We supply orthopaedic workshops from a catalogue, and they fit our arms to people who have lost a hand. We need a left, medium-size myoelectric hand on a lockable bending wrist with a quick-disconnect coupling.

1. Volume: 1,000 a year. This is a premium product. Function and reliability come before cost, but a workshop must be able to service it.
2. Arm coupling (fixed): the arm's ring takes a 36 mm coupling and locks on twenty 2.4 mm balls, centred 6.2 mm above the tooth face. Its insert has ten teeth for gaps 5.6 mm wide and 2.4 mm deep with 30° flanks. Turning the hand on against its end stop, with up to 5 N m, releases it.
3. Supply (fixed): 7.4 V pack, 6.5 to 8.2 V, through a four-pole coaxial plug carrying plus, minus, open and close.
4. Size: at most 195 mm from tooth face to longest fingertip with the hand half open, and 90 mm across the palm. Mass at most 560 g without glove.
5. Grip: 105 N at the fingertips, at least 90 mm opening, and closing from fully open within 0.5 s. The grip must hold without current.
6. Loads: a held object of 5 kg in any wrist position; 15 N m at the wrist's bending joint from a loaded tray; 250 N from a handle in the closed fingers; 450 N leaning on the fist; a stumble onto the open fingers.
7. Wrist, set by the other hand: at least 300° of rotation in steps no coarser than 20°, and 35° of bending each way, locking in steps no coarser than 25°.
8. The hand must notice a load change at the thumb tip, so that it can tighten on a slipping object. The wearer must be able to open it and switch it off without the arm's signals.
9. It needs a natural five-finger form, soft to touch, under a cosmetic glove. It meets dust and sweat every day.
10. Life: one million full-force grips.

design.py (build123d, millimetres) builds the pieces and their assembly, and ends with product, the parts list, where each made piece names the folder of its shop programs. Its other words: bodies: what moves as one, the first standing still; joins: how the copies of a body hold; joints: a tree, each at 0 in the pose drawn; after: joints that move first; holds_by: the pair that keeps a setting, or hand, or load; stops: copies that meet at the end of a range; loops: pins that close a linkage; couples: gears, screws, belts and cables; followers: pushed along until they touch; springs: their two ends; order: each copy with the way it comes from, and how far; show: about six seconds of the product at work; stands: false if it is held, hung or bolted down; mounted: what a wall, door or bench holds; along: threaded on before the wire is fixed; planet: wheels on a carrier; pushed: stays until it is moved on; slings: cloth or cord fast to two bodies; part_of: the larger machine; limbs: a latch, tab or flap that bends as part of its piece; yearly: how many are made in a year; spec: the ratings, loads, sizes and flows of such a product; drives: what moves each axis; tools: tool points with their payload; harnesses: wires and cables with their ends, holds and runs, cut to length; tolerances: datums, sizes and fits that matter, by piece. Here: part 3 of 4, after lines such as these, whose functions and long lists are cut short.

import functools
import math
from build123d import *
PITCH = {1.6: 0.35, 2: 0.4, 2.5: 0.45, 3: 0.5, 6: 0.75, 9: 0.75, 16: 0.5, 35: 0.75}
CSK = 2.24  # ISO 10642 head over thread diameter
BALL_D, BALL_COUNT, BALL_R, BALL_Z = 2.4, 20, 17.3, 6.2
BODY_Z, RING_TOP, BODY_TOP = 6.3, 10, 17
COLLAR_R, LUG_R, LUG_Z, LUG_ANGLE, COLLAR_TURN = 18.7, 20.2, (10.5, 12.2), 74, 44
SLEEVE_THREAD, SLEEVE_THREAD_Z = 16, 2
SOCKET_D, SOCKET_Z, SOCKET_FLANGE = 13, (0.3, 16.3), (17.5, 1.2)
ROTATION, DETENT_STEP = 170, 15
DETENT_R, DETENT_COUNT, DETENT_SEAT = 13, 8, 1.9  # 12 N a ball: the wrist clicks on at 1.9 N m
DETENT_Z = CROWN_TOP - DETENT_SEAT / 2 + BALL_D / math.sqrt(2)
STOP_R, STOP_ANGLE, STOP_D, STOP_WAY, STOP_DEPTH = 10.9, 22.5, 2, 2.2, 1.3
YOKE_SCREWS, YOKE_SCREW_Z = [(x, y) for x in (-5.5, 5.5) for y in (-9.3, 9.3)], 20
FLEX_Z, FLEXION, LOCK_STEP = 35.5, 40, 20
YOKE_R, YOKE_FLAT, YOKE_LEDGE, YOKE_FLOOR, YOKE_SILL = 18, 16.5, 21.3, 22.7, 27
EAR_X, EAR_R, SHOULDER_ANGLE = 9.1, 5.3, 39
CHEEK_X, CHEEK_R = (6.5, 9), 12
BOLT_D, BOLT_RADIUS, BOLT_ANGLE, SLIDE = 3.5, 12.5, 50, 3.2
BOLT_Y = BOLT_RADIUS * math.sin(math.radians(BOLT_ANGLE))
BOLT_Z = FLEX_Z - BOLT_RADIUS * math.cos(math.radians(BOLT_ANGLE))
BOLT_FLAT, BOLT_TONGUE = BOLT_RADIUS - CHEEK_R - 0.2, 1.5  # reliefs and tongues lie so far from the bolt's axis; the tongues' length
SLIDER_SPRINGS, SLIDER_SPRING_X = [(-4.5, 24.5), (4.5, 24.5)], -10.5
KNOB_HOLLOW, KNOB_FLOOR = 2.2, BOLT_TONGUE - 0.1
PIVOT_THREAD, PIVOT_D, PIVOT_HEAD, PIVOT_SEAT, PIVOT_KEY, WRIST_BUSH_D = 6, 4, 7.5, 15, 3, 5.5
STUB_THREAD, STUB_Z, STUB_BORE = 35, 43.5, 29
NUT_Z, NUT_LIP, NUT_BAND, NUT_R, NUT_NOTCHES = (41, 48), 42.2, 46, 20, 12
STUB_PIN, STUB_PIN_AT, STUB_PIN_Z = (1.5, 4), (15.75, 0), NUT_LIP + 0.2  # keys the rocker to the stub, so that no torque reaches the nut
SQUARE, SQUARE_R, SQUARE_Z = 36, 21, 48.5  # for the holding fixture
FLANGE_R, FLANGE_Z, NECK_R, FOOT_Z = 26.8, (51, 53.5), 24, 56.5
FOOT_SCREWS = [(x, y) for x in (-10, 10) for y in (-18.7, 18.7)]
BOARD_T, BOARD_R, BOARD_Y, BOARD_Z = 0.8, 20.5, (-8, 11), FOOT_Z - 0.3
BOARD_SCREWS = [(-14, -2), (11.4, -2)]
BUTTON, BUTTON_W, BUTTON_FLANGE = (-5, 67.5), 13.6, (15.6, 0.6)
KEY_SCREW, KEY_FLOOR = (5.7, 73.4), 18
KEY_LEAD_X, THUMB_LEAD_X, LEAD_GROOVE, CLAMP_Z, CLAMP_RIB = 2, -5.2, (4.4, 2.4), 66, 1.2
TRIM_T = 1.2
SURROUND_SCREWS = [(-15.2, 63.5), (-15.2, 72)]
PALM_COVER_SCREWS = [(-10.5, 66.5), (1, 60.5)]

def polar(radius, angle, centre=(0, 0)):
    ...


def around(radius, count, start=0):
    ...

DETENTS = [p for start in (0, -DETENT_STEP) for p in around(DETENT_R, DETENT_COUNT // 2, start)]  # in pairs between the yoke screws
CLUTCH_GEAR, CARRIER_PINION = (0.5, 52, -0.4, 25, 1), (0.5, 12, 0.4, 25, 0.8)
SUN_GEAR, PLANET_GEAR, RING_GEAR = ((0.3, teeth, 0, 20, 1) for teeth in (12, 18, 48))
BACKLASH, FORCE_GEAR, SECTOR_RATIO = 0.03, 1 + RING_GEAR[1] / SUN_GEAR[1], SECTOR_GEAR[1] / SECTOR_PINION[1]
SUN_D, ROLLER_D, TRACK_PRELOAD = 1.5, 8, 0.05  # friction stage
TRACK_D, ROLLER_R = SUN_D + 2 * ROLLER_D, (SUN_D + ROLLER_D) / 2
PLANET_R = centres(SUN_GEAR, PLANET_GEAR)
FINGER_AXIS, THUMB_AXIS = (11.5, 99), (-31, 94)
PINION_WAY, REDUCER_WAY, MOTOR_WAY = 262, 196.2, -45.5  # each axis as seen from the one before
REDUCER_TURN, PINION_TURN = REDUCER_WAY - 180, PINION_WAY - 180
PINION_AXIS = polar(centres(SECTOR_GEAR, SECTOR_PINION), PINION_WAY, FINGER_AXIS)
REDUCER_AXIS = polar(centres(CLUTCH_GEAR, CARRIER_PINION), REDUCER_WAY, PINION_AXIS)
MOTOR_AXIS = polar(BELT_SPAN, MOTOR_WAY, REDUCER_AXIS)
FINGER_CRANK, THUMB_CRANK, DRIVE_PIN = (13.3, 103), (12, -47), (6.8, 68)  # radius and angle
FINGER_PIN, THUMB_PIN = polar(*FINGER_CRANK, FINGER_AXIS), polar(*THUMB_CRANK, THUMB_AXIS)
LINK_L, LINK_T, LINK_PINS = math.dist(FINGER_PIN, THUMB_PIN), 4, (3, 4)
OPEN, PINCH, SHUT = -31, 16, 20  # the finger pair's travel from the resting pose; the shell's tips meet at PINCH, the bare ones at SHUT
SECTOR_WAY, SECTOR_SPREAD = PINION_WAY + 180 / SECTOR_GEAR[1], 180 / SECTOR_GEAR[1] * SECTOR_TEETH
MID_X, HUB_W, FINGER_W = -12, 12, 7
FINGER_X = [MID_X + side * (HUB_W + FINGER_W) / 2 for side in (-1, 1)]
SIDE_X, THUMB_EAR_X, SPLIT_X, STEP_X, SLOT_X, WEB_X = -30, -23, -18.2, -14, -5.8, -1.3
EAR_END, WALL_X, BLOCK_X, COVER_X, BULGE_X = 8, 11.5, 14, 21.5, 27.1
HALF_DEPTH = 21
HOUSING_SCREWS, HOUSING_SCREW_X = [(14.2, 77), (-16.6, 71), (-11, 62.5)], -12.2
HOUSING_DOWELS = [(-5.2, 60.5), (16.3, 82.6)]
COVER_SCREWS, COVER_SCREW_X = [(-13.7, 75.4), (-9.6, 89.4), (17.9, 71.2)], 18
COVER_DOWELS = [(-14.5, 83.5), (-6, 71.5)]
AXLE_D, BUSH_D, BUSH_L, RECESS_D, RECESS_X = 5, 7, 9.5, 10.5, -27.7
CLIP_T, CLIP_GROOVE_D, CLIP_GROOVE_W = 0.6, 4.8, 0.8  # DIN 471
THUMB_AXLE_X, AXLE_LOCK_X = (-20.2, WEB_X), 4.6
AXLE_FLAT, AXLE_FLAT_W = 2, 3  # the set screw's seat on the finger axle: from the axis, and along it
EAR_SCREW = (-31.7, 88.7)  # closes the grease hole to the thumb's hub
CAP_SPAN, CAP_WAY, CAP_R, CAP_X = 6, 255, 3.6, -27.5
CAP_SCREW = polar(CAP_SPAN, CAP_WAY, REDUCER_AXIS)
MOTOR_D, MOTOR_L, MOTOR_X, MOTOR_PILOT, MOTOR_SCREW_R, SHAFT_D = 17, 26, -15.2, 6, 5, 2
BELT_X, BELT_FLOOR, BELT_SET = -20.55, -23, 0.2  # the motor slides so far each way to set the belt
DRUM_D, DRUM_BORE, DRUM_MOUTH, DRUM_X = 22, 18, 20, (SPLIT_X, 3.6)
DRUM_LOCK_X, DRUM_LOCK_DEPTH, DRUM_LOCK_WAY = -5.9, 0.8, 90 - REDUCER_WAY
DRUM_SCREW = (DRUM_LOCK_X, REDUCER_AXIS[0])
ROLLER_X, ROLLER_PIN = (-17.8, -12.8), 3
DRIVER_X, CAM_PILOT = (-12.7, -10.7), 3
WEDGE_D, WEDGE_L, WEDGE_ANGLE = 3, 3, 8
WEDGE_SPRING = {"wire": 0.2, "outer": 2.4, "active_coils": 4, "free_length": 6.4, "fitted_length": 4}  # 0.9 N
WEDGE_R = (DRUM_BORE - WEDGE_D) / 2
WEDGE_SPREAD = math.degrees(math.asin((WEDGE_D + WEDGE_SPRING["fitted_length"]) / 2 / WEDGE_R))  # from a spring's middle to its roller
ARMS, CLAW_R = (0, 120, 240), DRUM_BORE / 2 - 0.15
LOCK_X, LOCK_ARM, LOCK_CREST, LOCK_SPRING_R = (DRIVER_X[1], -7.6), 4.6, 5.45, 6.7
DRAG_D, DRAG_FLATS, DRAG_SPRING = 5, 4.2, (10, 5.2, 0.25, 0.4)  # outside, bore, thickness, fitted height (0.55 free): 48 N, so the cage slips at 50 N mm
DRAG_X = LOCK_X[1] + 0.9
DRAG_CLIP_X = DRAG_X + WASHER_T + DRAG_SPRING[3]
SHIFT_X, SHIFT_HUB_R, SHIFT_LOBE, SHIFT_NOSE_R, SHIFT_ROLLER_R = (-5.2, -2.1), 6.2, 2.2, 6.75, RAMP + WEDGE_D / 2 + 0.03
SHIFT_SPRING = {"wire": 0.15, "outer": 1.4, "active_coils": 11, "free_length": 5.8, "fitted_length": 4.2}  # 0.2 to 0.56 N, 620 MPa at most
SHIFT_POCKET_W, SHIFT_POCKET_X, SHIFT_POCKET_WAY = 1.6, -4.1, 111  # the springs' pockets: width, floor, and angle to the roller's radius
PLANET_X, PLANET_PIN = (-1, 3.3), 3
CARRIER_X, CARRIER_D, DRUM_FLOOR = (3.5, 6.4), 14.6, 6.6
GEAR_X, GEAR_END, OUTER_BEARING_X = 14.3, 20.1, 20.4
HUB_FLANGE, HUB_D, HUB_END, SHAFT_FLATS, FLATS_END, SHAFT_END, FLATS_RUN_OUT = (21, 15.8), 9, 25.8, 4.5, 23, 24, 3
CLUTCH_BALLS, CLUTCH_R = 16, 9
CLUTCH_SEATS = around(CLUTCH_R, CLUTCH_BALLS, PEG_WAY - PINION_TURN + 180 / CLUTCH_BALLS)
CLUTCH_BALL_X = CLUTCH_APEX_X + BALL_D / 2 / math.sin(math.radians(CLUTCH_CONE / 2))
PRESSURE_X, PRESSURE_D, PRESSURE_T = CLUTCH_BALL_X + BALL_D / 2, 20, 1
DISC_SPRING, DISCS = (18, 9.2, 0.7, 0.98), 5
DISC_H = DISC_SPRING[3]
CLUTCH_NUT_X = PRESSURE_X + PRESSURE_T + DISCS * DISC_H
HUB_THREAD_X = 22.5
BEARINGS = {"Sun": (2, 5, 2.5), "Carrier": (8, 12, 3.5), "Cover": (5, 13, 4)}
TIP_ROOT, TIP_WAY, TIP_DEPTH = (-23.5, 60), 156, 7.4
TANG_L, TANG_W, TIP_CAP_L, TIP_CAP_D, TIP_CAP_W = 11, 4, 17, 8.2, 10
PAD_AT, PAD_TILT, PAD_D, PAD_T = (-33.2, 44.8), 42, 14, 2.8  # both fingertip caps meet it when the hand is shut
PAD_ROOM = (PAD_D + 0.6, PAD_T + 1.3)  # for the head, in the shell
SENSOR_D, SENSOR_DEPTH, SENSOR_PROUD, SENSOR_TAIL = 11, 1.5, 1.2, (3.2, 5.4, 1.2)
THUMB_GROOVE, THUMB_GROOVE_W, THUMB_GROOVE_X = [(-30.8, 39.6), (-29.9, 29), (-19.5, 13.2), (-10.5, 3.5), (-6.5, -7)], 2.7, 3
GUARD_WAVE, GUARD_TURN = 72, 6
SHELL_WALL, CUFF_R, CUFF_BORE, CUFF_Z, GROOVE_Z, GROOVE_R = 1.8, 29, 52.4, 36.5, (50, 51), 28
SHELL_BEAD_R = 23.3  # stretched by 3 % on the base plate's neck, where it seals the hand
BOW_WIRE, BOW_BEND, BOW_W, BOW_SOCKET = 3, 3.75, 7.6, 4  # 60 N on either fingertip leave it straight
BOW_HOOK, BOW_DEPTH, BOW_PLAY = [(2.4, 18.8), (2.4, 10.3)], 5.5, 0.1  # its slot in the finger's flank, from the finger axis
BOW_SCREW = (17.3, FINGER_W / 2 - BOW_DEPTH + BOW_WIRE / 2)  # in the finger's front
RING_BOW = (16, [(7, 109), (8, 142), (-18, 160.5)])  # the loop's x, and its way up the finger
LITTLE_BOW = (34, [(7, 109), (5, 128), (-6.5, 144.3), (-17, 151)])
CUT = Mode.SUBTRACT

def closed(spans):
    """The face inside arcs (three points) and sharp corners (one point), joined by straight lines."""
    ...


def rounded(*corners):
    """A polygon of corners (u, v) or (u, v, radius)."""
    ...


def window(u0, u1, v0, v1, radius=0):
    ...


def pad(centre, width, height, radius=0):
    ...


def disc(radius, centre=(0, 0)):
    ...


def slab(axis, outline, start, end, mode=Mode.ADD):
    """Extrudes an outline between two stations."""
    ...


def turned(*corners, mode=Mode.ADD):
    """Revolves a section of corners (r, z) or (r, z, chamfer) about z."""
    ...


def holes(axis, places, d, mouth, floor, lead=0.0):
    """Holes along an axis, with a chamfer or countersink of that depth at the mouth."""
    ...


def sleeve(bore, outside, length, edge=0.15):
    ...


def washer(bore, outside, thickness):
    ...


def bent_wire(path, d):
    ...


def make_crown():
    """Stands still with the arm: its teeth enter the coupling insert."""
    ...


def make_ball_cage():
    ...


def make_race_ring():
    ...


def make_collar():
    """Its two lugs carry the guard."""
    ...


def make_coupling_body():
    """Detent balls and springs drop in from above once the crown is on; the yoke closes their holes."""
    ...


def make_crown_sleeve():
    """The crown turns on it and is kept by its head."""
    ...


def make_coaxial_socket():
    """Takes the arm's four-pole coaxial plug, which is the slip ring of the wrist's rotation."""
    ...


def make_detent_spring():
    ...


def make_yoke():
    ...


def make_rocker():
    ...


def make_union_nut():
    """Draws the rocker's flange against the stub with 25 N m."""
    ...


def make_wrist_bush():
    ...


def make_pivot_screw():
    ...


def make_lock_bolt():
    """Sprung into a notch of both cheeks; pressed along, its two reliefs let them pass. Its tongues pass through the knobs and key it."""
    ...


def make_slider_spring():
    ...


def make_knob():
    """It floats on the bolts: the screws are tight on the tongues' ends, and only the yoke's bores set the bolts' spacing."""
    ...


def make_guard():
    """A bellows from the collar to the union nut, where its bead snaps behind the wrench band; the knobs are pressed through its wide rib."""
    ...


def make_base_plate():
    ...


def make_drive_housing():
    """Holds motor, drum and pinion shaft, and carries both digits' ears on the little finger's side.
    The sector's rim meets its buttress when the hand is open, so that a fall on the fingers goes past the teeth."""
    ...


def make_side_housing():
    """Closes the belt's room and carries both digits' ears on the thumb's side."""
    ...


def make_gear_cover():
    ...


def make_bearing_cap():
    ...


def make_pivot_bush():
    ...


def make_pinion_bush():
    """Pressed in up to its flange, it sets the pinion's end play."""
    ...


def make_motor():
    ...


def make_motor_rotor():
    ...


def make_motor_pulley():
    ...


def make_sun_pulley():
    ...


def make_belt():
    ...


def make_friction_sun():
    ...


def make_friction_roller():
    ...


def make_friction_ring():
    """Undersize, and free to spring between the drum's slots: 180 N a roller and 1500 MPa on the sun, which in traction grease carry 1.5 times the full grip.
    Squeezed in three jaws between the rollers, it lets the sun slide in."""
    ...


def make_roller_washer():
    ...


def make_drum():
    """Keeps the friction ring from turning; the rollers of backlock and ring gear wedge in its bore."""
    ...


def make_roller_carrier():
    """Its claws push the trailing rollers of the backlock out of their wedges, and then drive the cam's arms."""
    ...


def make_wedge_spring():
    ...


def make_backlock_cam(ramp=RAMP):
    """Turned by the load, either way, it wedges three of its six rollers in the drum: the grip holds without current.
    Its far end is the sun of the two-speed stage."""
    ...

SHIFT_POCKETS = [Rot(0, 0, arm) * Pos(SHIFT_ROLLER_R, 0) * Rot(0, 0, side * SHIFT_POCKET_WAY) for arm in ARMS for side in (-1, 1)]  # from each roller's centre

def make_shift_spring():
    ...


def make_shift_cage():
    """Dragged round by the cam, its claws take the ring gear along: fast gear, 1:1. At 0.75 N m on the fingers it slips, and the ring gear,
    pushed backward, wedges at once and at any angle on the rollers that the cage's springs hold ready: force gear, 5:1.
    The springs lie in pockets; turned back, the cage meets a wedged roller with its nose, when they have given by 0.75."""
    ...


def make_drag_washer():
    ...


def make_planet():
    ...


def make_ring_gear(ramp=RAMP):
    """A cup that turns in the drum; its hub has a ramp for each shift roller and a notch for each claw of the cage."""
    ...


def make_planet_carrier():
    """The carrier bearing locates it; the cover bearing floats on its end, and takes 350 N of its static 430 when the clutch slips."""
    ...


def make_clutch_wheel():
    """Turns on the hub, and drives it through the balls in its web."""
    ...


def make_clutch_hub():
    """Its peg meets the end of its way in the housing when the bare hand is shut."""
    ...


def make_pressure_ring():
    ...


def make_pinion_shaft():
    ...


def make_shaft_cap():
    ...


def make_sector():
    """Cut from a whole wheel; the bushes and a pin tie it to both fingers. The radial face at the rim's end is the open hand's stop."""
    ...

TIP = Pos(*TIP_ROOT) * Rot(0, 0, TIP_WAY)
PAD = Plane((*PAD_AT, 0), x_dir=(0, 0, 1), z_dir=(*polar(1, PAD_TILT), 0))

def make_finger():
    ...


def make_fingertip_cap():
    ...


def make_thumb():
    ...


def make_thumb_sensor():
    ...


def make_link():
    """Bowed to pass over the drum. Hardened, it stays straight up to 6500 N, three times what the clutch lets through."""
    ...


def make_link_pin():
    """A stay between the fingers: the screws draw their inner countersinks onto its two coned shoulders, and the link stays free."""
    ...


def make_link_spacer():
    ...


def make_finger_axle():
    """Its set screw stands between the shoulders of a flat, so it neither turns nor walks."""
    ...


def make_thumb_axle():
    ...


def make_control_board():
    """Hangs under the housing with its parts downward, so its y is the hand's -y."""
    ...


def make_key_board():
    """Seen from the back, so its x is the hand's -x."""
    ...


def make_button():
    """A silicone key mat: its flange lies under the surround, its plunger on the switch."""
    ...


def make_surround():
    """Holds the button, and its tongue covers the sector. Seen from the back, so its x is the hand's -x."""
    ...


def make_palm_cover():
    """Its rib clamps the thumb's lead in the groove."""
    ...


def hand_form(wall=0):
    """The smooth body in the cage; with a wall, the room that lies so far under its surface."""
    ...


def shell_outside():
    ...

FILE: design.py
@functools.cache
def shell_room():
    """Open at the cuff, which is stretched over the base plate's flange, and narrowed to a bead that seats behind it."""
    with BuildPart() as part:
        add(hand_form(SHELL_WALL), clean=False)
        add(Solid.make_box(80, 80, FOOT_Z - 0.2, Plane((-40, -40, 0))), mode=CUT, clean=False)
        turned((0, CUFF_Z - 5), (CUFF_BORE / 2, CUFF_Z - 5), (CUFF_BORE / 2, FLANGE_Z[1]),
               (SHELL_BEAD_R, FLANGE_Z[1]), (SHELL_BEAD_R, FOOT_Z - 0.2), (0, FOOT_Z - 0.2))
        head = Plane.XZ * rounded((0, -PAD_ROOM[1]), (PAD_ROOM[0] / 2, -PAD_ROOM[1], 0.6), (PAD_ROOM[0] / 2, 0), (0, 0))
        add(across(MID_X, THUMB_AXIS) * PAD.location * Solid.revolve(head, 360, Axis.Z), clean=False)
        # pads on the sensor and on the caps' noses pass the pinch through the skin
        add(across(MID_X, THUMB_AXIS) * Solid.make_cylinder(SENSOR_D / 2 - 1, 6, PAD.offset(SENSOR_PROUD + 0.05)), mode=CUT, clean=False)
        for x in FINGER_X:
            add(across(x, FINGER_AXIS) * TIP * Solid.make_cylinder(9, 15, Plane.YZ.offset(TIP_CAP_L + 0.1)), mode=CUT, clean=False)
        # the little finger's tip is solid, with a socket for the bow's end
        bend, end = map(Vector, bow_corners()[-2:])
        mouth = Plane(end, z_dir=end - bend).offset(-BOW_SOCKET)
        add(Solid.make_cylinder(8, 15, mouth) - Solid.make_cylinder(BOW_WIRE / 2 + 0.05, BOW_SOCKET + 0.2, mouth), mode=CUT, clean=False)
    return part.part


def bow_corners():
    """From its hook in the middle finger's flank up and down the ring finger, and up the little finger."""
    hook, root = ((FINGER_AXIS[0] + u, FINGER_AXIS[1] + v) for u, v in BOW_HOOK)
    (ring_x, ring), (little_x, little) = RING_BOW, LITTLE_BOW
    legs = ((FINGER_X[1] + BOW_SCREW[1], [hook, root]), (ring_x - BOW_W / 2, [root, *ring[1:]]), (ring_x + BOW_W / 2, ring[::-1]), (little_x, little))
    return [(x, *place) for x, places in legs for place in places]

def make_finger_bow():
    """Carries ring and little finger along with the driven pair. Its hook takes the twist on the walls of the slot,
    where a set screw clamps it in a filling of epoxy."""
    with BuildLine() as path:
        FilletPolyline(*bow_corners(), radius=BOW_BEND)
    return bent_wire(path.edges(), BOW_WIRE)


def make_shell():
    with BuildPart() as part:
        add(shell_outside(), clean=False)
        add(shell_room(), mode=CUT, clean=False)
    return part.part


# ================================================================ standard parts
KEYS = {1.6: 1.5, 2: 1.5, 2.5: 2, 3: 2}


def hexagon_socket(across, top, depth):
    slab("z", rounded(*around(across / math.sqrt(3), 6)), top - depth, top, CUT)


def cap_screw(d, length):
    head = {1.6: 3, 2: 3.8, 2.5: 4.5}[d] / 2
    with BuildPart() as part:
        turned((0, -length), (d / 2, -length, 0.12 * d), (d / 2, 0), (head, 0), (head, d, 0.1 * d), (0, d))
        hexagon_socket(KEYS[d], d, 0.55 * d)
    return part.part


def countersunk_screw(d, length):
    with BuildPart() as part:
        turned((0, -length), (d / 2, -length, 0.1 * d), (d / 2, -(CSK - 1) * d / 2), (CSK * d / 2, 0), (0, 0))
        hexagon_socket({2.5: 1.5, 3: 2}[d], 0, 0.44 * d)
    return part.part


def pan_screw(d, length):
    with BuildPart() as part:
        revolve(Plane.XZ * rounded((0, -length), (d / 2, -length, 0.2), (d / 2, 0), (d, 0), (d, 0.8 * d, 0.45 * d), (0, 0.8 * d)), Axis.Z)
        for turn in (0, 90):
            slab("z", Rot(0, 0, turn) * pad((0, 0), d, 0.25 * d), 0.35 * d, d, CUT)
    return part.part


def make_button_screw():
    with BuildPart() as part:
        revolve(Plane.XZ * closed([[(0, -5)], [(1, -5)], [(1.25, -4.7)], [(1.25, 0)], [(2.35, 0)], [(2.35, 0.2), (1.8, 0.95), (0.95, 1.4)], [(0, 1.4)]]), Axis.Z)
        hexagon_socket(1.5, 1.4, 0.85)
    return part.part


def set_screw(d, length):
    with BuildPart() as part:
        turned((0, -length), (d / 2, -length, 0.12 * d), (d / 2, 0), (0, 0))
        hexagon_socket({2.5: 1.3, 3: 1.5}[d], 0, 1.2)
    return part.part


def dowel(d, length, edge=0):
    with BuildPart() as part:
        turned((0, 0), (d / 2, 0, edge or 0.1 * d), (d / 2, length, edge or 0.1 * d), (0, length))
    return part.part


def ball(d):
    with BuildPart() as part:
        Sphere(d / 2)
    return part.part


def bearing_ring(name, inner):
    bore, outside, width = BEARINGS[name]
    between = bore + 0.32 * (outside - bore)
    with BuildPart() as part:
        if inner:
            add(sleeve(bore, between, width, 0.1))
        else:
            add(sleeve(outside - 0.3 * (outside - bore), outside, width, 0.1))
            turned((between / 2 + 0.02, 0.3), (outside / 2 - 0.1, 0.3), (outside / 2 - 0.1, width - 0.3), (between / 2 + 0.02, width - 0.3))
    return part.part


def disc_spring(outside, bore, thickness, height):
    with BuildPart() as part:
        turned((outside / 2, -height / 2), (outside / 2, thickness - height / 2), (bore / 2, height / 2), (bore / 2, height / 2 - thickness))
    return part.part


def make_clutch_nut():
    with BuildPart() as part:
        slab("z", rounded(*around(12 / math.sqrt(3), 6)), 0, 2)
        holes("z", [(0, 0)], HUB_D, 0, 2)
    return part.part


def make_circlip():
    with BuildPart() as part:
        with BuildSketch():
            add(disc(3.3, (0, 0.2)))
            add(window(-2.1, 2.1, -4.6, -1.5, 0.7))
            Circle(CLIP_GROOVE_D / 2 - 0.04, mode=CUT)  # sprung on the groove's floor
            add(window(-0.4, 0.4, -6, 0), mode=CUT)
        extrude(amount=CLIP_T)
        holes("z", [(-1.25, -3.6), (1.25, -3.6)], 1, 0, 1)
    return part.part


# ================================================================ assembly
def across(x, centre, turn=0, flip=False):
    """Lays a piece's z along the hand's x (flipped: along -x), at station x on an axis (y, z)."""
    return Plane.YZ.location * Pos(*centre, x) * Rot(0, 0, turn) * Rot(180 * flip, 0, 0)


def from_below(place, z):
    return Pos(*place, z) * Rot(180, 0, 0)


def on_chord(radius, angle, span):
    """Lays a wedge spring across a radius, midway between two stations."""
    return Rot(0, 0, angle) * Pos(radius, WEDGE_SPRING["fitted_length"] / 2, sum(span) / 2) * Rot(90, 0, 0)


def on_back(place, y):
    return Plane((place[0], y, place[1]), x_dir=(-1, 0, 0), z_dir=(0, 1, 0)).location


def on_palm(place, y):
    return Plane((place[0], y, place[1]), x_dir=(1, 0, 0), z_dir=(0, -1, 0)).location


ROLLERS = [polar(ROLLER_R, REDUCER_TURN + 120 * k, REDUCER_AXIS) for k in range(3)]
PLANETS = [polar(PLANET_R, REDUCER_TURN + 120 * k, REDUCER_AXIS) for k in range(3)]
BESIDE_ARMS = [arm + side * WEDGE_SPREAD for arm in ARMS for side in (-1, 1)]
FLEX_AXIS, BOLTS = (0, FLEX_Z), [(BOLT_Y, BOLT_Z), (-BOLT_Y, BOLT_Z)]
LINK_WAY = math.degrees(math.atan2(FINGER_PIN[1] - THUMB_PIN[1], FINGER_PIN[0] - THUMB_PIN[0]))

if __name__ == "__main__":
    reducer, pinion = across(0, REDUCER_AXIS, REDUCER_TURN), across(0, PINION_AXIS, PINION_TURN)
    small_ball, shift_spring, spring, clutch_spring = ball(BALL_D), make_shift_spring(), make_detent_spring(), disc_spring(*DISC_SPRING)
    slider_spring, wedge_spring, wedge_roller, circlip = make_slider_spring(), make_wedge_spring(), dowel(WEDGE_D, WEDGE_L, 0.2), make_circlip()
    wrist_bush, pivot_screw, lock_bolt, knob = make_wrist_bush(), make_pivot_screw(), make_lock_bolt(), make_knob()
    bush, roller, planet, finger, tip_cap, spacer = make_pivot_bush(), make_friction_roller(), make_planet(), make_finger(), make_fingertip_cap(), make_link_spacer()
    short_screw, housing_screw, cover_screw, motor_screw = cap_screw(2.5, 8), cap_screw(2.5, 10), cap_screw(2, 8), cap_screw(1.6, 3)
    knob_screw, sunk_screw, pan_m2, trim_screw = cap_screw(2, 5), countersunk_screw(2.5, 6), pan_screw(2, 5), pan_screw(1.6, 3)
    small_dowel, roller_pin, board_washer = dowel(2, 6), dowel(ROLLER_PIN, 6), washer(2.2, 5, 0.3)
    assembly = Compound(children=[
        Location() * make_crown(),  # Crown-1
        Rot(0, 0, 2) * make_ball_cage(),  # Ball cage-1
        *[Pos(*p, BALL_Z) * small_ball for p in around(BALL_R, BALL_COUNT, 2)],  # Ball
        Location() * make_race_ring(),  # Race ring-1
        Rot(0, 0, COLLAR_TURN) * make_collar(),  # Collar-1
        Location() * make_coupling_body(),  # Coupling body-1
        Location() * make_crown_sleeve(),  # Crown sleeve-1
        Location() * make_coaxial_socket(),  # Coaxial socket-1
        Pos(*polar(STOP_R, STOP_ANGLE), 5) * dowel(STOP_D, 6),  # Stop pin-1
        *[Pos(*p, DETENT_Z) * small_ball for p in DETENTS],  # Detent ball
        *[Pos(*p, DETENT_Z + BALL_D / 2) * spring for p in DETENTS],  # Detent spring
        Location() * make_yoke(),  # Yoke-1
        *[Pos(*p, YOKE_SCREW_Z) * short_screw for p in YOKE_SCREWS],  # Yoke screw
        *[across(0, FLEX_AXIS, flip=flip) * pivot_screw for flip in (False, True)],  # Pivot screw
        *[across(0, p, 90 + math.copysign(BOLT_ANGLE, p[0])) * lock_bolt for p in BOLTS],  # Lock bolt
        across(YOKE_FLAT, (0, BOLT_Z)) * knob,  # Knob-1
        across(-YOKE_FLAT - SLIDE, (0, BOLT_Z), 180, flip=True) * knob,  # Knob-2
        *[across(x, p, flip=x < 0) * knob_screw for x in (YOKE_FLAT + BOLT_TONGUE, -YOKE_FLAT - SLIDE - BOLT_TONGUE) for p in BOLTS],  # Knob screw
        *[across(SLIDER_SPRING_X, p, flip=True) * slider_spring for p in SLIDER_SPRINGS],  # Slider spring
        Location() * make_rocker(),  # Rocker-1
        *[across(x, FLEX_AXIS) * wrist_bush for x in (CHEEK_X[0], -CHEEK_X[1])],  # Wrist bush
        Location() * make_union_nut(),  # Union nut-1
        Rot(0, 0, GUARD_TURN) * make_guard(),  # Guard-1
        Location() * make_base_plate(),  # Base plate-1
        Pos(*STUB_PIN_AT, STUB_PIN_Z) * dowel(*STUB_PIN),  # Stub pin-1
        *[from_below(p, FLANGE_Z[1] - 1) * short_screw for p in FOOT_SCREWS],  # Foot screw
        Location() * make_drive_housing(),  # Drive housing-1
        Location() * make_side_housing(),  # Side housing-1
        Location() * make_gear_cover(),  # Gear cover-1
        *[across(HOUSING_SCREW_X, p) * housing_screw for p in HOUSING_SCREWS],  # Housing screw
        *[across(COVER_SCREW_X, p) * cover_screw for p in COVER_SCREWS],  # Cover screw
        *[across(x - 3, p) * small_dowel for x, places in ((SPLIT_X, HOUSING_DOWELS), (BLOCK_X, COVER_DOWELS)) for p in places],  # Dowel
        across(CAP_X, REDUCER_AXIS, CAP_WAY, flip=True) * make_bearing_cap(),  # Bearing cap-1
        across(CAP_X - 0.8, CAP_SCREW, flip=True) * pan_m2,  # Pan screw-1
        across(MOTOR_X, MOTOR_AXIS, MOTOR_WAY) * make_motor(),  # Motor-1
        across(MOTOR_X, MOTOR_AXIS) * make_motor_rotor(),  # Motor rotor-1
        *[across(MOTOR_X - 1.3, polar(MOTOR_SCREW_R, MOTOR_WAY + a, MOTOR_AXIS), flip=True) * motor_screw for a in (-90, 90)],  # Motor screw
        across(BELT_X, MOTOR_AXIS, MOTOR_WAY) * make_motor_pulley(),  # Motor pulley-1
        across(BELT_X, REDUCER_AXIS, MOTOR_WAY, flip=True) * make_sun_pulley(),  # Sun pulley-1
        across(BELT_X, REDUCER_AXIS, MOTOR_WAY) * make_belt(),  # Belt-1
        reducer * make_friction_sun(),  # Friction sun-1
        across(CAP_X, REDUCER_AXIS) * bearing_ring("Sun", True),  # Sun bearing inner-1
        across(CAP_X, REDUCER_AXIS) * bearing_ring("Sun", False),  # Sun bearing outer-1
        reducer * make_drum(),  # Drum-1
        from_below(DRUM_SCREW, REDUCER_AXIS[1] - DRUM_D / 2 + DRUM_LOCK_DEPTH - 4) * set_screw(3, 4),  # Drum screw-1
        across(DRUM_X[0], REDUCER_AXIS) * make_roller_washer(),  # Roller washer-1
        reducer * make_friction_ring(),  # Friction ring-1
        *[across(ROLLER_X[0], p) * roller for p in ROLLERS],  # Friction roller
        *[across(DRIVER_X[1] - 6, p) * roller_pin for p in ROLLERS],  # Roller pin
        reducer * make_roller_carrier(),  # Roller carrier-1
        reducer * make_backlock_cam(),  # Backlock cam-1
        *[reducer * Pos(*polar(WEDGE_R, a), LOCK_X[0] + 0.05) * wedge_roller for a in BESIDE_ARMS],  # Lock roller
        *[reducer * on_chord(LOCK_SPRING_R, a, LOCK_X) * wedge_spring for a in ARMS],  # Wedge spring
        reducer * make_shift_cage(),  # Shift cage-1
        reducer * Pos(0, 0, DRAG_X) * make_drag_washer(),  # Drag washer-1
        reducer * Pos(0, 0, DRAG_CLIP_X - DRAG_SPRING[3] / 2) * disc_spring(*DRAG_SPRING),  # Drag spring-1
        reducer * Pos(0, 0, DRAG_CLIP_X) * circlip,  # Circlip-1
        *[reducer * Pos(*polar(SHIFT_ROLLER_R, a), SHIFT_X[0] + 0.05) * wedge_roller for a in ARMS],  # Shift roller
        *[reducer * way * Pos(WEDGE_D / 2, 0, SHIFT_POCKET_X + SHIFT_SPRING["outer"] / 2 + 0.02) * Rot(0, 90, 0) * shift_spring for way in SHIFT_POCKETS],  # Shift spring
        reducer * make_ring_gear(),  # Ring gear-1
        *[across(PLANET_X[0], p, REDUCER_TURN + 180 / PLANET_GEAR[1]) * planet for p in PLANETS],  # Planet
        *[across(CARRIER_X[0] - 3.8, p) * roller_pin for p in PLANETS],  # Planet pin
        reducer * make_planet_carrier(),  # Planet carrier-1
        across(DRUM_FLOOR, REDUCER_AXIS) * bearing_ring("Carrier", True),  # Carrier bearing inner-1
        across(DRUM_FLOOR, REDUCER_AXIS) * bearing_ring("Carrier", False),  # Carrier bearing outer-1
        across(OUTER_BEARING_X, REDUCER_AXIS) * bearing_ring("Cover", True),  # Cover bearing inner-1
        across(OUTER_BEARING_X, REDUCER_AXIS) * bearing_ring("Cover", False),  # Cover bearing outer-1
        pinion * make_pinion_shaft(),  # Pinion shaft-1
        across(RECESS_X, PINION_AXIS) * bush,  # Pivot bush-1
        pinion * make_pinion_bush(),  # Pinion bush-1
        across(RECESS_X - 0.1, PINION_AXIS, flip=True) * make_shaft_cap(),  # Shaft cap-1
        across(RECESS_X - 0.9, PINION_AXIS, flip=True) * make_button_screw(),  # Button screw-1
        pinion * make_clutch_hub(),  # Clutch hub-1
        pinion * make_clutch_wheel(),  # Clutch wheel-1
        *[pinion * Pos(*p, CLUTCH_BALL_X) * small_ball for p in CLUTCH_SEATS],  # Clutch ball
        across(PRESSURE_X, PINION_AXIS) * make_pressure_ring(),  # Pressure ring-1
        *[across(PRESSURE_X + PRESSURE_T + (k + 0.5) * DISC_H, PINION_AXIS, flip=k % 2) * clutch_spring for k in range(DISCS)],  # Disc spring
        across(CLUTCH_NUT_X, PINION_AXIS) * make_clutch_nut(),  # Clutch nut-1
        across(HUB_END, PINION_AXIS) * sunk_screw,  # Hub screw-1
        across(MID_X, FINGER_AXIS, SECTOR_WAY) * make_sector(),  # Sector-1
        *[across(x, FINGER_AXIS) * finger for x in FINGER_X],  # Finger
        *[across(x, FINGER_AXIS) * TIP * Rot(0, 90, 0) * tip_cap for x in FINGER_X],  # Fingertip cap
        across(FINGER_X[0] - FINGER_W / 2, FINGER_AXIS) * bush,  # Pivot bush-2
        across(FINGER_X[1] + FINGER_W / 2, FINGER_AXIS, flip=True) * bush,  # Pivot bush-3
        across(MID_X - 10, polar(*DRIVE_PIN, FINGER_AXIS)) * dowel(3, 20),  # Drive pin-1
        across(MID_X, FINGER_PIN) * make_link_pin(),  # Link pin-1
        *[across(MID_X + side * HUB_W / 2, FINGER_PIN, flip=side > 0) * spacer for side in (-1, 1)],  # Link spacer
        *[across(MID_X + side * (HUB_W / 2 + FINGER_W), FINGER_PIN, flip=side < 0) * sunk_screw for side in (-1, 1)],  # Finger screw
        across(0, FINGER_AXIS) * make_finger_axle(),  # Finger axle-1
        across(RECESS_X - CLIP_T, FINGER_AXIS, 90) * circlip,  # Circlip-2
        on_back((AXLE_LOCK_X, FINGER_AXIS[1]), FINGER_AXIS[0] + AXLE_FLAT + 4) * set_screw(2.5, 4),  # Axle lock screw-1
        across(MID_X - LINK_T / 2, THUMB_PIN, LINK_WAY) * make_link(),  # Link-1
        across(MID_X, THUMB_AXIS) * make_thumb(),  # Thumb-1
        across(MID_X - BUSH_L / 2, THUMB_AXIS) * bush,  # Pivot bush-4
        across(MID_X - HUB_W / 2, THUMB_PIN) * dowel(LINK_PINS[0], HUB_W),  # Thumb pin-1
        across(MID_X, THUMB_AXIS) * PAD.location * make_thumb_sensor(),  # Thumb sensor-1
        across(0, THUMB_AXIS) * make_thumb_axle(),  # Thumb axle-1
        across(THUMB_EAR_X, THUMB_AXIS, flip=True) * countersunk_screw(3, 8),  # Thumb screw-1
        from_below((0, 0), BOARD_Z) * make_control_board(),  # Control board-1
        *[Pos(*p, BOARD_Z) * board_washer for p in BOARD_SCREWS],  # Board washer
        *[from_below(p, BOARD_Z - BOARD_T) * pan_m2 for p in BOARD_SCREWS],  # Pan screw
        on_back((0, 0), KEY_FLOOR) * make_key_board(),  # Key board-1
        on_back(BUTTON, HALF_DEPTH - BUTTON_FLANGE[1]) * make_button(),  # Button-1
        on_back((0, 0), HALF_DEPTH) * make_surround(),  # Surround-1
        on_palm((0, 0), -HALF_DEPTH) * make_palm_cover(),  # Palm cover-1
        *[on_back(p, HALF_DEPTH + TRIM_T) * trim_screw for p in SURROUND_SCREWS],  # Trim screw
        *[on_palm(p, -HALF_DEPTH - TRIM_T) * trim_screw for p in PALM_COVER_SCREWS],  # Trim screw
        on_back(KEY_SCREW, KEY_FLOOR + BOARD_T) * trim_screw,  # Trim screw-5
        across(THUMB_EAR_X, EAR_SCREW, flip=True) * trim_screw,  # Trim screw-6
        Location() * make_shell(),  # Shell-1
        Location() * make_finger_bow(),  # Finger bow-1
        across(FINGER_X[1], FINGER_AXIS) * Pos(BOW_HOOK[0][0] - BOW_WIRE / 2 - 6, *BOW_SCREW) * Rot(0, -90, 0) * set_screw(3, 6),  # Bow screw-1
    ])


# ================================================================ product
def copies(name, *numbers):
    """Copies 1 to n, or m to n."""
    return [f"{name}-{k}" for k in range(numbers[0] if len(numbers) > 1 else 1, numbers[-1] + 1)]


def one(*names):
    return [f"{name}-1" for name in names]


def made(material, finish, *names, **more):
    return {name: {"folder": name.lower().replace(" ", "_"), "material": material, "finish": finish, **more} for name in names}


def bought(standard, *names, **more):
    return {name: {"bought": standard, **more} for name in names}


def thread(male, d, start, end, at=(0, 0)):
    return {"male": male, "d": d, "pitch": PITCH[d], "from": [*at, start], "to": [*at, end]}


def hinge(name, on, x, centre, moves=None, **more):
    return {"name": name, "type": "hinge", "on": on, "moves": moves or name, "at": [x, *centre], "axis": [1, 0, 0], **more}


def put(what, way=None, travel=30, **more):
    return {"put": what if isinstance(what, list) else [what], **({"from": way, "travel": travel} if way else {}), **more}


UP, DOWN, BACK, PALM, ULNAR, RADIAL = [0, 0, 1], [0, 0, -1], [0, 1, 0], [0, -1, 0], [1, 0, 0], [-1, 0, 0]
BEARING_NAMES = {"Sun": "ball bearing MR52ZZ, 2 x 5 x 2.5", "Carrier": "ball bearing MR128ZZ, 8 x 12 x 3.5", "Cover": "BEARING 695"}
THUMB_LEAD = [[MID_X + THUMB_GROOVE_X + 0.9, THUMB_AXIS[0] + u, THUMB_AXIS[1] + v] for u, v in THUMB_GROOVE]
GROOVE_Y = HALF_DEPTH - LEAD_GROOVE[1] / 2
GRIP_POINT, KNUCKLE = [MID_X, FINGER_AXIS[0] - 31, FINGER_AXIS[1] + 59], (FINGER_AXIS[0] - 8, FINGER_AXIS[1] + 49)

product = {
    "name": "Myoelectric hand with flexion wrist, left, size M",
    "yearly": 1000,
    "pieces": {
        **made("stainless steel 420", "stainless steel", "Crown", "Race ring", "Rocker", "Finger axle", "Link", "Lock bolt"),
        **made("stainless steel 420", "stainless steel", "Union nut", threads=[thread(False, STUB_THREAD, NUT_Z[1], NUT_LIP + 1.6)]),
        **made("stainless steel 420", "stainless steel", "Pivot screw", threads=[thread(True, PIVOT_THREAD, EAR_X + 0.1, PIVOT_SEAT - 1.3)]),
        **made("stainless steel 304", "stainless steel", "Bearing cap", "Shaft cap", "Slider spring"),
        **made("stainless spring steel 301", "stainless steel", "Roller washer", "Drag washer", "Finger bow"),
        **made("spring steel", "steel", "Detent spring", "Wedge spring", "Shift spring"),
        **made("tool steel O1", "steel", "Pressure ring"),
        **made("aluminium 7075-T6", "aluminium", "Finger", "Thumb", "Motor pulley", "Sun pulley"),
        **made("aluminium 6061-T6", "aluminium", "Drive housing", "Side housing", "Gear cover"),
        **made("aluminium 7075-T6", "aluminium", "Base plate", threads=[thread(True, STUB_THREAD, STUB_Z, SQUARE_Z - 1.3)]),
        **made("aluminium 7075-T6", "aluminium", "Coupling body", threads=[thread(True, SLEEVE_THREAD, SLEEVE_THREAD_Z, BODY_Z - 1.1)]),
        **made("aluminium 7075-T6", "aluminium", "Yoke", threads=[
            {**thread(False, PIVOT_THREAD, 0, 0), "from": [side * PIVOT_SEAT, *FLEX_AXIS], "to": [side * EAR_X, *FLEX_AXIS]} for side in (-1, 1)]),
        **made("phosphor bronze", "bronze", "Crown sleeve", threads=[thread(False, SLEEVE_THREAD, BODY_Z, SLEEVE_THREAD_Z)]),
        **made("alloy steel 42CrMo4", "steel", "Roller carrier"),
        **made("case-hardening steel 16MnCr5", "steel", "Drum", "Planet", "Planet carrier", "Clutch wheel", "Pinion shaft", "Sector", "Thumb axle", "Link pin"),
        **made("case-hardening steel 16MnCr5", "steel", "Clutch hub", threads=[thread(True, HUB_D, HUB_END, HUB_THREAD_X)]),
        **made("bearing steel 100Cr6", "steel", "Friction sun", "Friction roller", "Friction ring", "Backlock cam", "Ring gear"),
        **made("phosphor bronze", "bronze", "Wrist bush", "Pivot bush", "Pinion bush", "Shift cage"),
        **made("acetal (POM)", "black plastic", "Ball cage", "Collar", "Link spacer"),
        **made("acetal (POM)", "white plastic", "Knob"),
        **made("ABS", "grey plastic", "Surround", "Palm cover"),
        **made("silicone", "#a57d62 rubber", "Shell"),
        **made("silicone", "#d8d8d8 rubber", "Guard"),
        **made("silicone", "grey rubber", "Fingertip cap"),
        **made("silicone", "black rubber", "Button"),
        **made("FR4", "green", "Control board", "Key board"),
        **bought("coreless DC motor 17 x 26 with encoder, 6 V, 8600 rpm, 13 mNm stall, 2.9 W", "Motor", finish="steel", material="steel", grams=27,
                 threads=[thread(False, 1.6, 0, 2.5, at) for at in around(MOTOR_SCREW_R, 2, 90)]),
        **bought("coreless DC motor 17 x 26 with encoder, 6 V, 8600 rpm, 13 mNm stall, 2.9 W", "Motor rotor", finish="steel", material="steel"),
        **bought("toothed belt 2 mm pitch, 38 teeth, 3 wide", "Belt", finish="black rubber", material="rubber", flexible=True),
        **bought("coaxial slip-ring socket, 4 poles, 3 A, with potted leads", "Coaxial socket", finish="black plastic", material="PBT-GF30", grams=3),
        **bought("piezoresistive force sensor with leads, 3.3 V, 150 N", "Thumb sensor", finish="black plastic", material="PC", grams=0.3),
        **{f"{name} bearing {ring}": {"bought": kind, "finish": "steel", "material": "steel"} for name, kind in BEARING_NAMES.items() for ring in ("inner", "outer")},
        **bought("disc spring DIN 2093 B, 18 x 9.2 x 0.7, 566 N", "Disc spring", finish="blackened steel", material="spring steel 51CrV4", grams=1.03),
        **bought("disc spring DIN 2093 C, 10 x 5.2 x 0.25, 58 N", "Drag spring", finish="blackened steel", material="spring steel 51CrV4", grams=0.11),
        **bought("cylindrical roller DIN 5402, 3 x 3", "Lock roller", "Shift roller", finish="steel", material="bearing steel 100Cr6"),
        **bought("shaft circlip DIN 471 5 x 0.6, groove 4.8 x 0.7", "Circlip", finish="blackened steel", material="spring steel", grams=0.09, flexible=True),
        **bought("thin nut M9 x 0.75, 12 AF", "Clutch nut", finish="steel", material="steel", threads=[thread(False, HUB_D, 0, 2)]),
        **bought("BALL 2.4", "Ball", "Detent ball", "Clutch ball", finish="chrome"),
        **bought("ISO4762 M2.5x8", "Yoke screw", "Foot screw"),
        **bought("ISO4762 M2.5x10", "Housing screw"),
        **bought("ISO4762 M2x8", "Cover screw"),
        **bought("ISO4762 M1.6x3", "Motor screw"),
        **bought("ISO4762 M2x5", "Knob screw", finish="stainless steel"),
        **bought("ISO10642 M2.5x6", "Hub screw", "Finger screw"),
        **bought("ISO10642 M3x8", "Thumb screw"),
        **bought("ISO7045 M2x5", "Pan screw"),
        **bought("ISO7045 M1.6x3", "Trim screw"),
        **bought("ISO7380 M2.5x5", "Button screw"),
        **bought("ISO4026 M3x6", "Bow screw"),
        **bought("ISO4026 M3x4", "Drum screw"),
        **bought("ISO4026 M2.5x4", "Axle lock screw"),
        **bought("ISO2338 2x6", "Dowel"),
        **{name: {"bought": f"hardened dowel pin ISO 8734, {size}", "finish": "steel", "material": "bearing steel 100Cr6"} for name, size in {
            "Stop pin": "2 x 6", "Stub pin": "1.5 x 4", "Roller pin": "3 x 6", "Planet pin": "3 x 6", "Thumb pin": "3 x 12", "Drive pin": "3 x 20"}.items()},
        **bought("NYLON M2", "Board washer"),
    },

    "bodies": {
        "arm": one("Crown", "Ball cage") + copies("Ball", BALL_COUNT),
        "wrist": one("Race ring", "Collar", "Coupling body", "Crown sleeve", "Coaxial socket", "Stop pin", "Yoke", "Guard")
        + copies("Yoke screw", 4) + copies("Pivot screw", 2) + copies("Detent spring", DETENT_COUNT) + copies("Slider spring", 2),
        **{f"detent {k}": [f"Detent ball-{k}"] for k in range(1, DETENT_COUNT + 1)},
        "slider": copies("Lock bolt", 2) + copies("Knob", 2) + copies("Knob screw", 4),
        "hand": one("Rocker", "Union nut", "Base plate", "Stub pin", "Drive housing", "Side housing", "Gear cover", "Bearing cap", "Motor", "Belt", "Drum", "Drum screw",
                    "Roller washer", "Friction ring", "Ring gear", "Shift cage", "Pivot bush", "Pinion bush", "Finger axle", "Axle lock screw",
                    "Thumb axle", "Thumb screw", "Control board", "Key board", "Button", "Surround", "Palm cover", "Shell", *(f"{b} bearing outer" for b in BEARINGS))
        + copies("Wrist bush", 2) + copies("Foot screw", 4) + copies("Housing screw", 3) + copies("Cover screw", 3) + copies("Dowel", 4) + ["Circlip-2"]
        + copies("Pan screw", 3) + copies("Motor screw", 2) + copies("Board washer", 2) + copies("Trim screw", 6) + copies("Shift roller", 3) + copies("Shift spring", 6),
        "rotor": one("Motor rotor", "Motor pulley"),
        "sun": one("Friction sun", "Sun pulley", "Sun bearing inner"),
        **{f"roller {k}": [f"Friction roller-{k}"] for k in (1, 2, 3)},
        # Roller carrier and cam turn 9 degrees against each other to free the lock
        "backlock": one("Roller carrier", "Backlock cam", "Drag washer", "Drag spring", "Circlip") + copies("Roller pin", 3) + copies("Lock roller", 6) + copies("Wedge spring", 3),
        **{f"planet {k}": [f"Planet-{k}"] for k in (1, 2, 3)},
        "carrier": one("Planet carrier", "Carrier bearing inner", "Cover bearing inner") + copies("Planet pin", 3),
        # Overloaded, the clutch wheel and its balls click round on the hub
        "pinion": one("Pinion shaft", "Shaft cap", "Button screw", "Clutch hub", "Clutch wheel", "Pressure ring", "Clutch nut", "Hub screw")
        + copies("Clutch ball", CLUTCH_BALLS) + copies("Disc spring", DISCS),
        "fingers": one("Sector", "Drive pin", "Link pin", "Finger bow", "Bow screw") + copies("Finger", 2) + copies("Fingertip cap", 2) + copies("Pivot bush", 2, 3)
        + copies("Link spacer", 2) + copies("Finger screw", 2),
        "link": one("Link"),
        "thumb": one("Thumb", "Thumb pin", "Thumb sensor") + ["Pivot bush-4"],
    },
    "joins": [[a, b, "press"] for b, pressed in {
        "Coupling body-1": one("Race ring", "Collar"),
        "Rocker-1": copies("Wrist bush", 2),
        "Drive housing-1": one("Pinion bush") + copies("Dowel", 4),
        "Side housing-1": one("Sun bearing outer", "Pivot bush"),
        "Friction sun-1": one("Sun pulley"),
        "Roller carrier-1": copies("Roller pin", 3),
        "Planet carrier-1": one("Carrier bearing inner") + copies("Planet pin", 3),
        "Sector-1": copies("Pivot bush", 2, 3),
        "Finger-1": ["Pivot bush-2", "Drive pin-1", "Fingertip cap-1"],
        "Finger-2": ["Pivot bush-3", "Drive pin-1", "Fingertip cap-2"],
        "Thumb-1": ["Pivot bush-4", "Thumb pin-1"],
        "Collar-1": one("Guard"),
        "Base plate-1": one("Shell", "Stub pin"),
    }.items() for a in pressed] + [["Thumb sensor-1", "Thumb-1", "glue"], ["Coaxial socket-1", "Coupling body-1", "snap"],
                                   ["Stop pin-1", "Coupling body-1", "glue"], ["Motor pulley-1", "Motor rotor-1", "glue"],
                                   ["Carrier bearing outer-1", "Drive housing-1", "glue"], ["Cover bearing outer-1", "Gear cover-1", "glue"],
                                   ["Finger bow-1", "Finger-2", "glue"], ["Guard-1", "Union nut-1", "snap"],
                                   ["Circlip-1", "Backlock cam-1", "clamp"], ["Circlip-2", "Finger axle-1", "clamp"]]
    + [[a, b, "glue"] for a, b in (  # threadlocker, where a thread turns or carries a pivot
        one("Union nut", "Base plate"), one("Crown sleeve", "Coupling body"), one("Pivot screw", "Yoke"), ("Pivot screw-2", "Yoke-1"), one("Clutch nut", "Clutch hub"),
        one("Hub screw", "Pinion shaft"), one("Button screw", "Pinion shaft"), one("Finger screw", "Link pin"), ("Finger screw-2", "Link pin-1"),
        one("Thumb screw", "Thumb axle"), one("Drum screw", "Drive housing"), one("Axle lock screw", "Drive housing"), ("Bow screw-1", "Finger-2"),
        *zip(copies("Knob screw", 4), 2 * copies("Lock bolt", 2)))],
    "joints": [
        # Turned on against its stop, the crown unlocks the arm's socket ring, which is left out
        {"name": "rotation", "type": "hinge", "on": "arm", "moves": "wrist", "at": [0, 0, BALL_Z], "axis": UP, "range": [-ROTATION, ROTATION],
         "holds_by": ["Detent ball-1", "Crown-1"]},
        *[{"name": f"detent {k}", "type": "slide", "on": "wrist", "moves": f"detent {k}", "at": [*p, DETENT_Z], "axis": UP, "range": [0, 0.5]} for k, p in enumerate(DETENTS, 1)],
        {"name": "slider", "type": "slide", "on": "wrist", "moves": "slider", "at": [0, BOLT_Y, BOLT_Z], "axis": ULNAR, "range": [0, SLIDE]},
        # Let go between two notches, the slider rides on the cheek and springs into the next one
        hinge("flexion", "wrist", 0, FLEX_AXIS, "hand", range=[-FLEXION, FLEXION], after={"slider": SLIDE}, holds_by=["Lock bolt-1", "Rocker-1"]),
        hinge("grip", "hand", MID_X, FINGER_AXIS, "fingers", range=[OPEN, SHUT]),
        hinge("link", "fingers", MID_X, FINGER_PIN),
        hinge("thumb", "hand", MID_X, THUMB_AXIS),
        hinge("pinion", "hand", MID_X, PINION_AXIS),
        *[hinge(name, "hand", x, REDUCER_AXIS) for name, x in (("carrier", CARRIER_X[1]), ("backlock", DRIVER_X[0]), ("sun", sum(ROLLER_X) / 2))],
        *[hinge(f"planet {k}", "carrier", sum(PLANET_X) / 2, p) for k, p in enumerate(PLANETS, 1)],
        *[hinge(f"roller {k}", "backlock", sum(ROLLER_X) / 2, p) for k, p in enumerate(ROLLERS, 1)],
        hinge("rotor", "hand", BELT_X, MOTOR_AXIS),
    ],
    "stops": [
        *[{"joint": "rotation", "at": at, "between": ["Stop pin-1", "Crown-1"]} for at in (-ROTATION, ROTATION)],
        *[{"joint": "flexion", "at": at, "between": ["Union nut-1", "Yoke-1"]} for at in (-FLEXION, FLEXION)],
        {"joint": "slider", "at": 0, "between": ["Knob-1", "Yoke-1"]}, {"joint": "slider", "at": SLIDE, "between": ["Knob-2", "Yoke-1"]},
        {"joint": "grip", "at": OPEN, "between": ["Sector-1", "Drive housing-1"]}, {"joint": "grip", "at": SHUT, "between": ["Clutch hub-1", "Drive housing-1"]},
    ],
    "loops": [{"between": ["link", "thumb"], "at": [MID_X, *THUMB_PIN], "axis": ULNAR}],
    "couples": [  # in force gear, 1976:1; with the ring gear taken along by the cage it is 395:1
        {"follows": "pinion", "drive": "grip", "ratio": -SECTOR_RATIO, "between": one("Pinion shaft", "Sector")},
        {"follows": "carrier", "drive": "pinion", "ratio": -CLUTCH_GEAR[1] / CARRIER_PINION[1], "between": one("Planet carrier", "Clutch wheel")},
        {"follows": "planet 1", "drive": "carrier", "ratio": -RING_GEAR[1] / PLANET_GEAR[1], "between": one("Planet", "Ring gear"), "planet": True},
        {"follows": "backlock", "drive": "carrier", "ratio": FORCE_GEAR, "between": one("Backlock cam", "Planet"), "planet": True},
        *[{"follows": f"planet {k}", "drive": "backlock", "ratio": -RING_GEAR[1] / PLANET_GEAR[1] / FORCE_GEAR, "between": [f"Planet-{k}", "Backlock cam-1"],
           "planet": True} for k in (2, 3)],
        *[{"follows": f"roller {k}", "drive": "backlock", "ratio": -TRACK_D / ROLLER_D, "between": [f"Friction roller-{k}", "Friction ring-1"],
           "friction": True, "planet": True} for k in (1, 2, 3)],
        {"follows": "sun", "drive": "backlock", "ratio": 1 + TRACK_D / SUN_D, "between": one("Friction sun", "Friction roller"), "friction": True, "planet": True},
        {"follows": "rotor", "drive": "sun", "between": one("Motor pulley", "Sun pulley"), "belt": "Belt-1"},
    ],
    "followers": [*[{"joint": f"detent {k}", "between": [f"Detent ball-{k}", "Crown-1"], "toward": -1} for k in range(1, DETENT_COUNT + 1)],
                  {"joint": "shell thumb", "between": ["shell thumb", "Thumb-1", "Thumb sensor-1"], "pushed": True}],
    "springs": [
        *[{"copy": f"Detent spring-{k}", "from": ["wrist", [*p, BODY_TOP]], "to": [f"detent {k}", [*p, DETENT_Z + BALL_D / 2]]}
          for k, p in enumerate(DETENTS, 1)],
        *[{"copy": f"Slider spring-{k}", "from": ["wrist", [SLIDER_SPRING_X, *p]], "to": ["slider", [-YOKE_FLAT - SLIDE - KNOB_HOLLOW, *p]]}
          for k, p in enumerate(SLIDER_SPRINGS, 1)],
    ],
    "limbs": [{"name": "shell thumb", "of": "Shell-1", "box": [[-50, -90, 81], [50, -30, 149.5]], "at": [MID_X, *THUMB_AXIS], "axis": ULNAR, "range": [-23, 30]}],
    "slings": [["Guard-1", "wrist", "hand"], ["Shell-1", "hand", "fingers"], ["shell thumb", "hand", "thumb"]],
    # Torques are those of force gear: 4.2 and 11.8 N mm (1.8 A) through 30.4:1 at 88 %, less 60 N mm for cage and backlock, through 65:1 at 88 %;
    # 14.5 N m grips with 105 N. The speed is that of fast gear
    "drives": [{"joint": "grip", "by": one("Motor", "Motor rotor"), "rated": 2.9, "peak": 14.5, "speed": 140, "brake": True}],
    "tools": [{"on": "Finger-1", "at": GRIP_POINT, "payload_kg": 5}],
    # Rails: VBAT, 7.4 V from the arm's pack through the coaxial socket, 0.5 A (1.8 A while the grip tightens); VM feeds the H-bridge behind a resettable
    # 0.75 A fuse, which opens on a stalled motor; +3V3, 20 mA from the regulator, feeds controller, amplifier, encoder and sensor.
    # Motor: H-bridge, lead "Motor", with the encoder's two channels for its speed; a move ends when the current rises, on the object or at a stop.
    # The brake is the backlock and needs no current. Electrodes: lead "Wrist". Sensor: lead "Thumb". The key (lead "Key") cuts the H-bridge through
    # two diodes, whatever the controller does; let go after a long press, it opens the hand and switches it off.
    "harnesses": [
        {"name": "Motor", "after": "Pan screw-3",
         "ends": {"motor": {"on": "Motor-1", "by": "lead", "at": [MOTOR_X + MOTOR_L, MOTOR_AXIS[0] - 4, 65.4], "out": ULNAR, "row": UP, "pitch": 0.8},
                  "board": {"board": "Control board-1", "ref": "J2"}},
         "runs": [["motor", 40, [16.5, -2, 65], [12, -10, 63], [5, -14.3, 58], "board"]],
         "wires": [[net, f"motor.{pin}", f"board.{k}", wire, amps] for k, (net, pin, wire, amps) in enumerate((
             *[("MOTOR_A", 1, "AWG28 red flex", 1)] * 2, *[("MOTOR_B", 2, "AWG28 blue flex", 1)] * 2, ("GND", 3, "AWG32 black flex", 0.01),
             ("ENC_POWER", 4, "AWG32 orange flex", 0.01), ("ENC_A", 5, "AWG32 yellow flex", 0.001), ("ENC_B", 6, "AWG32 white flex", 0.001)), 1)]},
        {"name": "Key", "after": "Pan screw-3",
         "ends": {"key": {"board": "Key board-1", "ref": "J1", "by": "solder", "out": DOWN}, "board": {"board": "Control board-1", "ref": "J4"}},
         "runs": [["key", 18, [KEY_LEAD_X, GROOVE_Y, FOOT_Z + 1], "board"]],
         "wires": [["KEY", "key.1", "board.1", "AWG32 green flex", 0.001], ["GND", "key.2", "board.2", "AWG32 black flex", 0.001]]},
        {"name": "Thumb", "after": "Pan screw-3",
         "ends": {"sensor": {"on": "Thumb sensor-1", "by": "lead", "at": THUMB_LEAD[0], "out": DOWN, "row": BACK, "pitch": 0.7},
                  "board": {"board": "Control board-1", "ref": "J3"}},  # a three-way plug, too wide for the key's two-way socket
         "holds": {"blade": {"by": "glue", "on": "Thumb-1", "at": THUMB_LEAD[2], "along": [0, 0.6, -0.8]},
                   "hub": {"by": "glue", "on": "Thumb-1", "at": THUMB_LEAD[3], "along": [0, 0.5, -0.87]},  # potted: the shell leaves no room for a tie's head
                   "palm": {"by": "Palm cover-1", "at": [THUMB_LEAD_X, CLAMP_RIB / 2 - GROOVE_Y, CLAMP_Z], "along": DOWN, "after": "Palm cover-1"}},
         "runs": [["sensor", 32, THUMB_LEAD[1], "blade", 14, "hub", 45, THUMB_LEAD[4], [MID_X + 3, -30, 78], "palm", 24, "board"]],
         "wires": [["+3V3", "sensor.1", "board.1", "AWG32 orange flex", 0.001], ["SENSOR", "sensor.2", "board.3", "AWG32 violet flex", 0.001]]},
        {"name": "Wrist", "after": "Coaxial socket-1",
         "ends": {"socket": {"on": "Coaxial socket-1", "by": "lead", "at": [0, 0, SOCKET_Z[1]], "out": UP, "row": ULNAR, "pitch": 1.5},
                  "board": {"board": "Control board-1", "ref": "J1"}},
         "runs": [["socket", 78, [0, 0, FLEX_Z], *([*polar(7.5, a), STUB_Z + 1.5 + a / 180] for a in range(0, 360, 90)), "board"]],  # with a service coil in the stub
         "wires": [[net, f"socket.{pin}", f"board.{k}", wire, amps] for k, (net, pin, wire, amps) in enumerate((
             *[("VBAT", 1, "AWG28 red flex", 1)] * 2, *[("GND", 2, "AWG28 black flex", 1)] * 2,
             ("OPEN", 3, "AWG32 grey flex", 0.001), ("CLOSE", 4, "AWG32 brown flex", 0.001)), 1)]},
    ],
    "order": [
        {"group": "crown", "steps": [put("Ball cage-1"), put("Crown-1", DOWN), put(copies("Ball", BALL_COUNT), UP)]},
        {"group": "coupling", "steps": [put("Coupling body-1"), put("Collar-1", UP), put("Race ring-1", DOWN), put("Stop pin-1", DOWN)]},
        {"group": "rocker", "steps": [put("Rocker-1"), put("Wrist bush-1", ULNAR), put("Wrist bush-2", RADIAL), put("Union nut-1", DOWN)]},
        put("@crown"), put("@coupling", UP), put("Crown sleeve-1", DOWN), put(copies("Detent ball", DETENT_COUNT), UP), put(copies("Detent spring", DETENT_COUNT), UP),
        put("Yoke-1", UP), put(copies("Yoke screw", 4), UP), put("@rocker", UP), put("Pivot screw-1", ULNAR), put("Pivot screw-2", RADIAL),
        {"group": "slider", "steps": [put("Knob-1"), put(copies("Lock bolt", 2), RADIAL), put(copies("Knob screw", 2), ULNAR)]},
        put("@slider", ULNAR, 45), put(copies("Slider spring", 2), RADIAL), put("Knob-2", RADIAL), put(copies("Knob screw", 3, 4), RADIAL), put("Coaxial socket-1", DOWN),
        {"group": "sun", "steps": [put("Friction sun-1"), put("Sun pulley-1", ULNAR)]},
        {"group": "friction", "steps": [
            put("Roller carrier-1"), put(copies("Roller pin", 3), RADIAL), *[put(c, RADIAL) for c in copies("Friction roller", 3)], put("Friction ring-1", RADIAL),
            put("Roller washer-1", RADIAL), put("@sun", RADIAL)]},
        {"group": "cam", "steps": [put("Backlock cam-1"), *[put(c, ULNAR) for c in one("Shift cage", "Drag washer", "Drag spring", "Circlip")]]},
        {"group": "drum", "steps": [  # filled from both ends, in grease
            put("Drum-1"), put("@cam", ULNAR), put(copies("Shift roller", 3), ULNAR), put(copies("Shift spring", 6), ULNAR), put("Ring gear-1", ULNAR),
            put(copies("Lock roller", 6), RADIAL), put(copies("Wedge spring", 3), RADIAL), put("@friction", RADIAL)]},
        {"group": "carrier", "steps": [
            put("Planet carrier-1"), put(copies("Planet pin", 3), RADIAL), put(one("Carrier bearing inner", "Carrier bearing outer"), ULNAR), put(copies("Planet", 3), RADIAL)]},
        {"group": "side", "steps": [
            put("Side housing-1"), put("Pivot bush-1", ULNAR), put(one("Sun bearing inner", "Sun bearing outer"), RADIAL), put("Bearing cap-1", RADIAL), put("Pan screw-1", RADIAL)]},
        {"group": "clutch", "steps": [
            put("Clutch hub-1"), put("Clutch wheel-1", ULNAR), put(copies("Clutch ball", CLUTCH_BALLS), ULNAR), put("Pressure ring-1", ULNAR),
            *[put(c, ULNAR) for c in copies("Disc spring", DISCS)], put("Clutch nut-1", ULNAR)]},
        {"group": "cover", "steps": [put("Gear cover-1"), put(one("Cover bearing inner", "Cover bearing outer"), RADIAL)]},
        {"group": "base", "steps": [put("Base plate-1"), put("Stub pin-1", DOWN)]},
        {"group": "thumb", "steps": [
            put("Thumb-1"), put("Pivot bush-4", ULNAR), put("Thumb sensor-1", [0, *polar(1, PAD_TILT)]), put("Link-1", [0, *polar(1, THUMB_CRANK[1])]), put("Thumb pin-1", ULNAR)]},
        {"group": "digits", "steps": [
            put("Finger-1"), put("Pivot bush-2", RADIAL), put("Drive pin-1", ULNAR), put("Sector-1", ULNAR), put("Link pin-1", ULNAR), put("Link spacer-1", ULNAR),
            put("@thumb", ULNAR), put("Link spacer-2", ULNAR), put("Finger-2", ULNAR), put("Pivot bush-3", ULNAR), put("Finger screw-1", RADIAL),
            put("Finger screw-2", ULNAR), put(copies("Fingertip cap", 2), [0, *polar(1, TIP_WAY)])]},
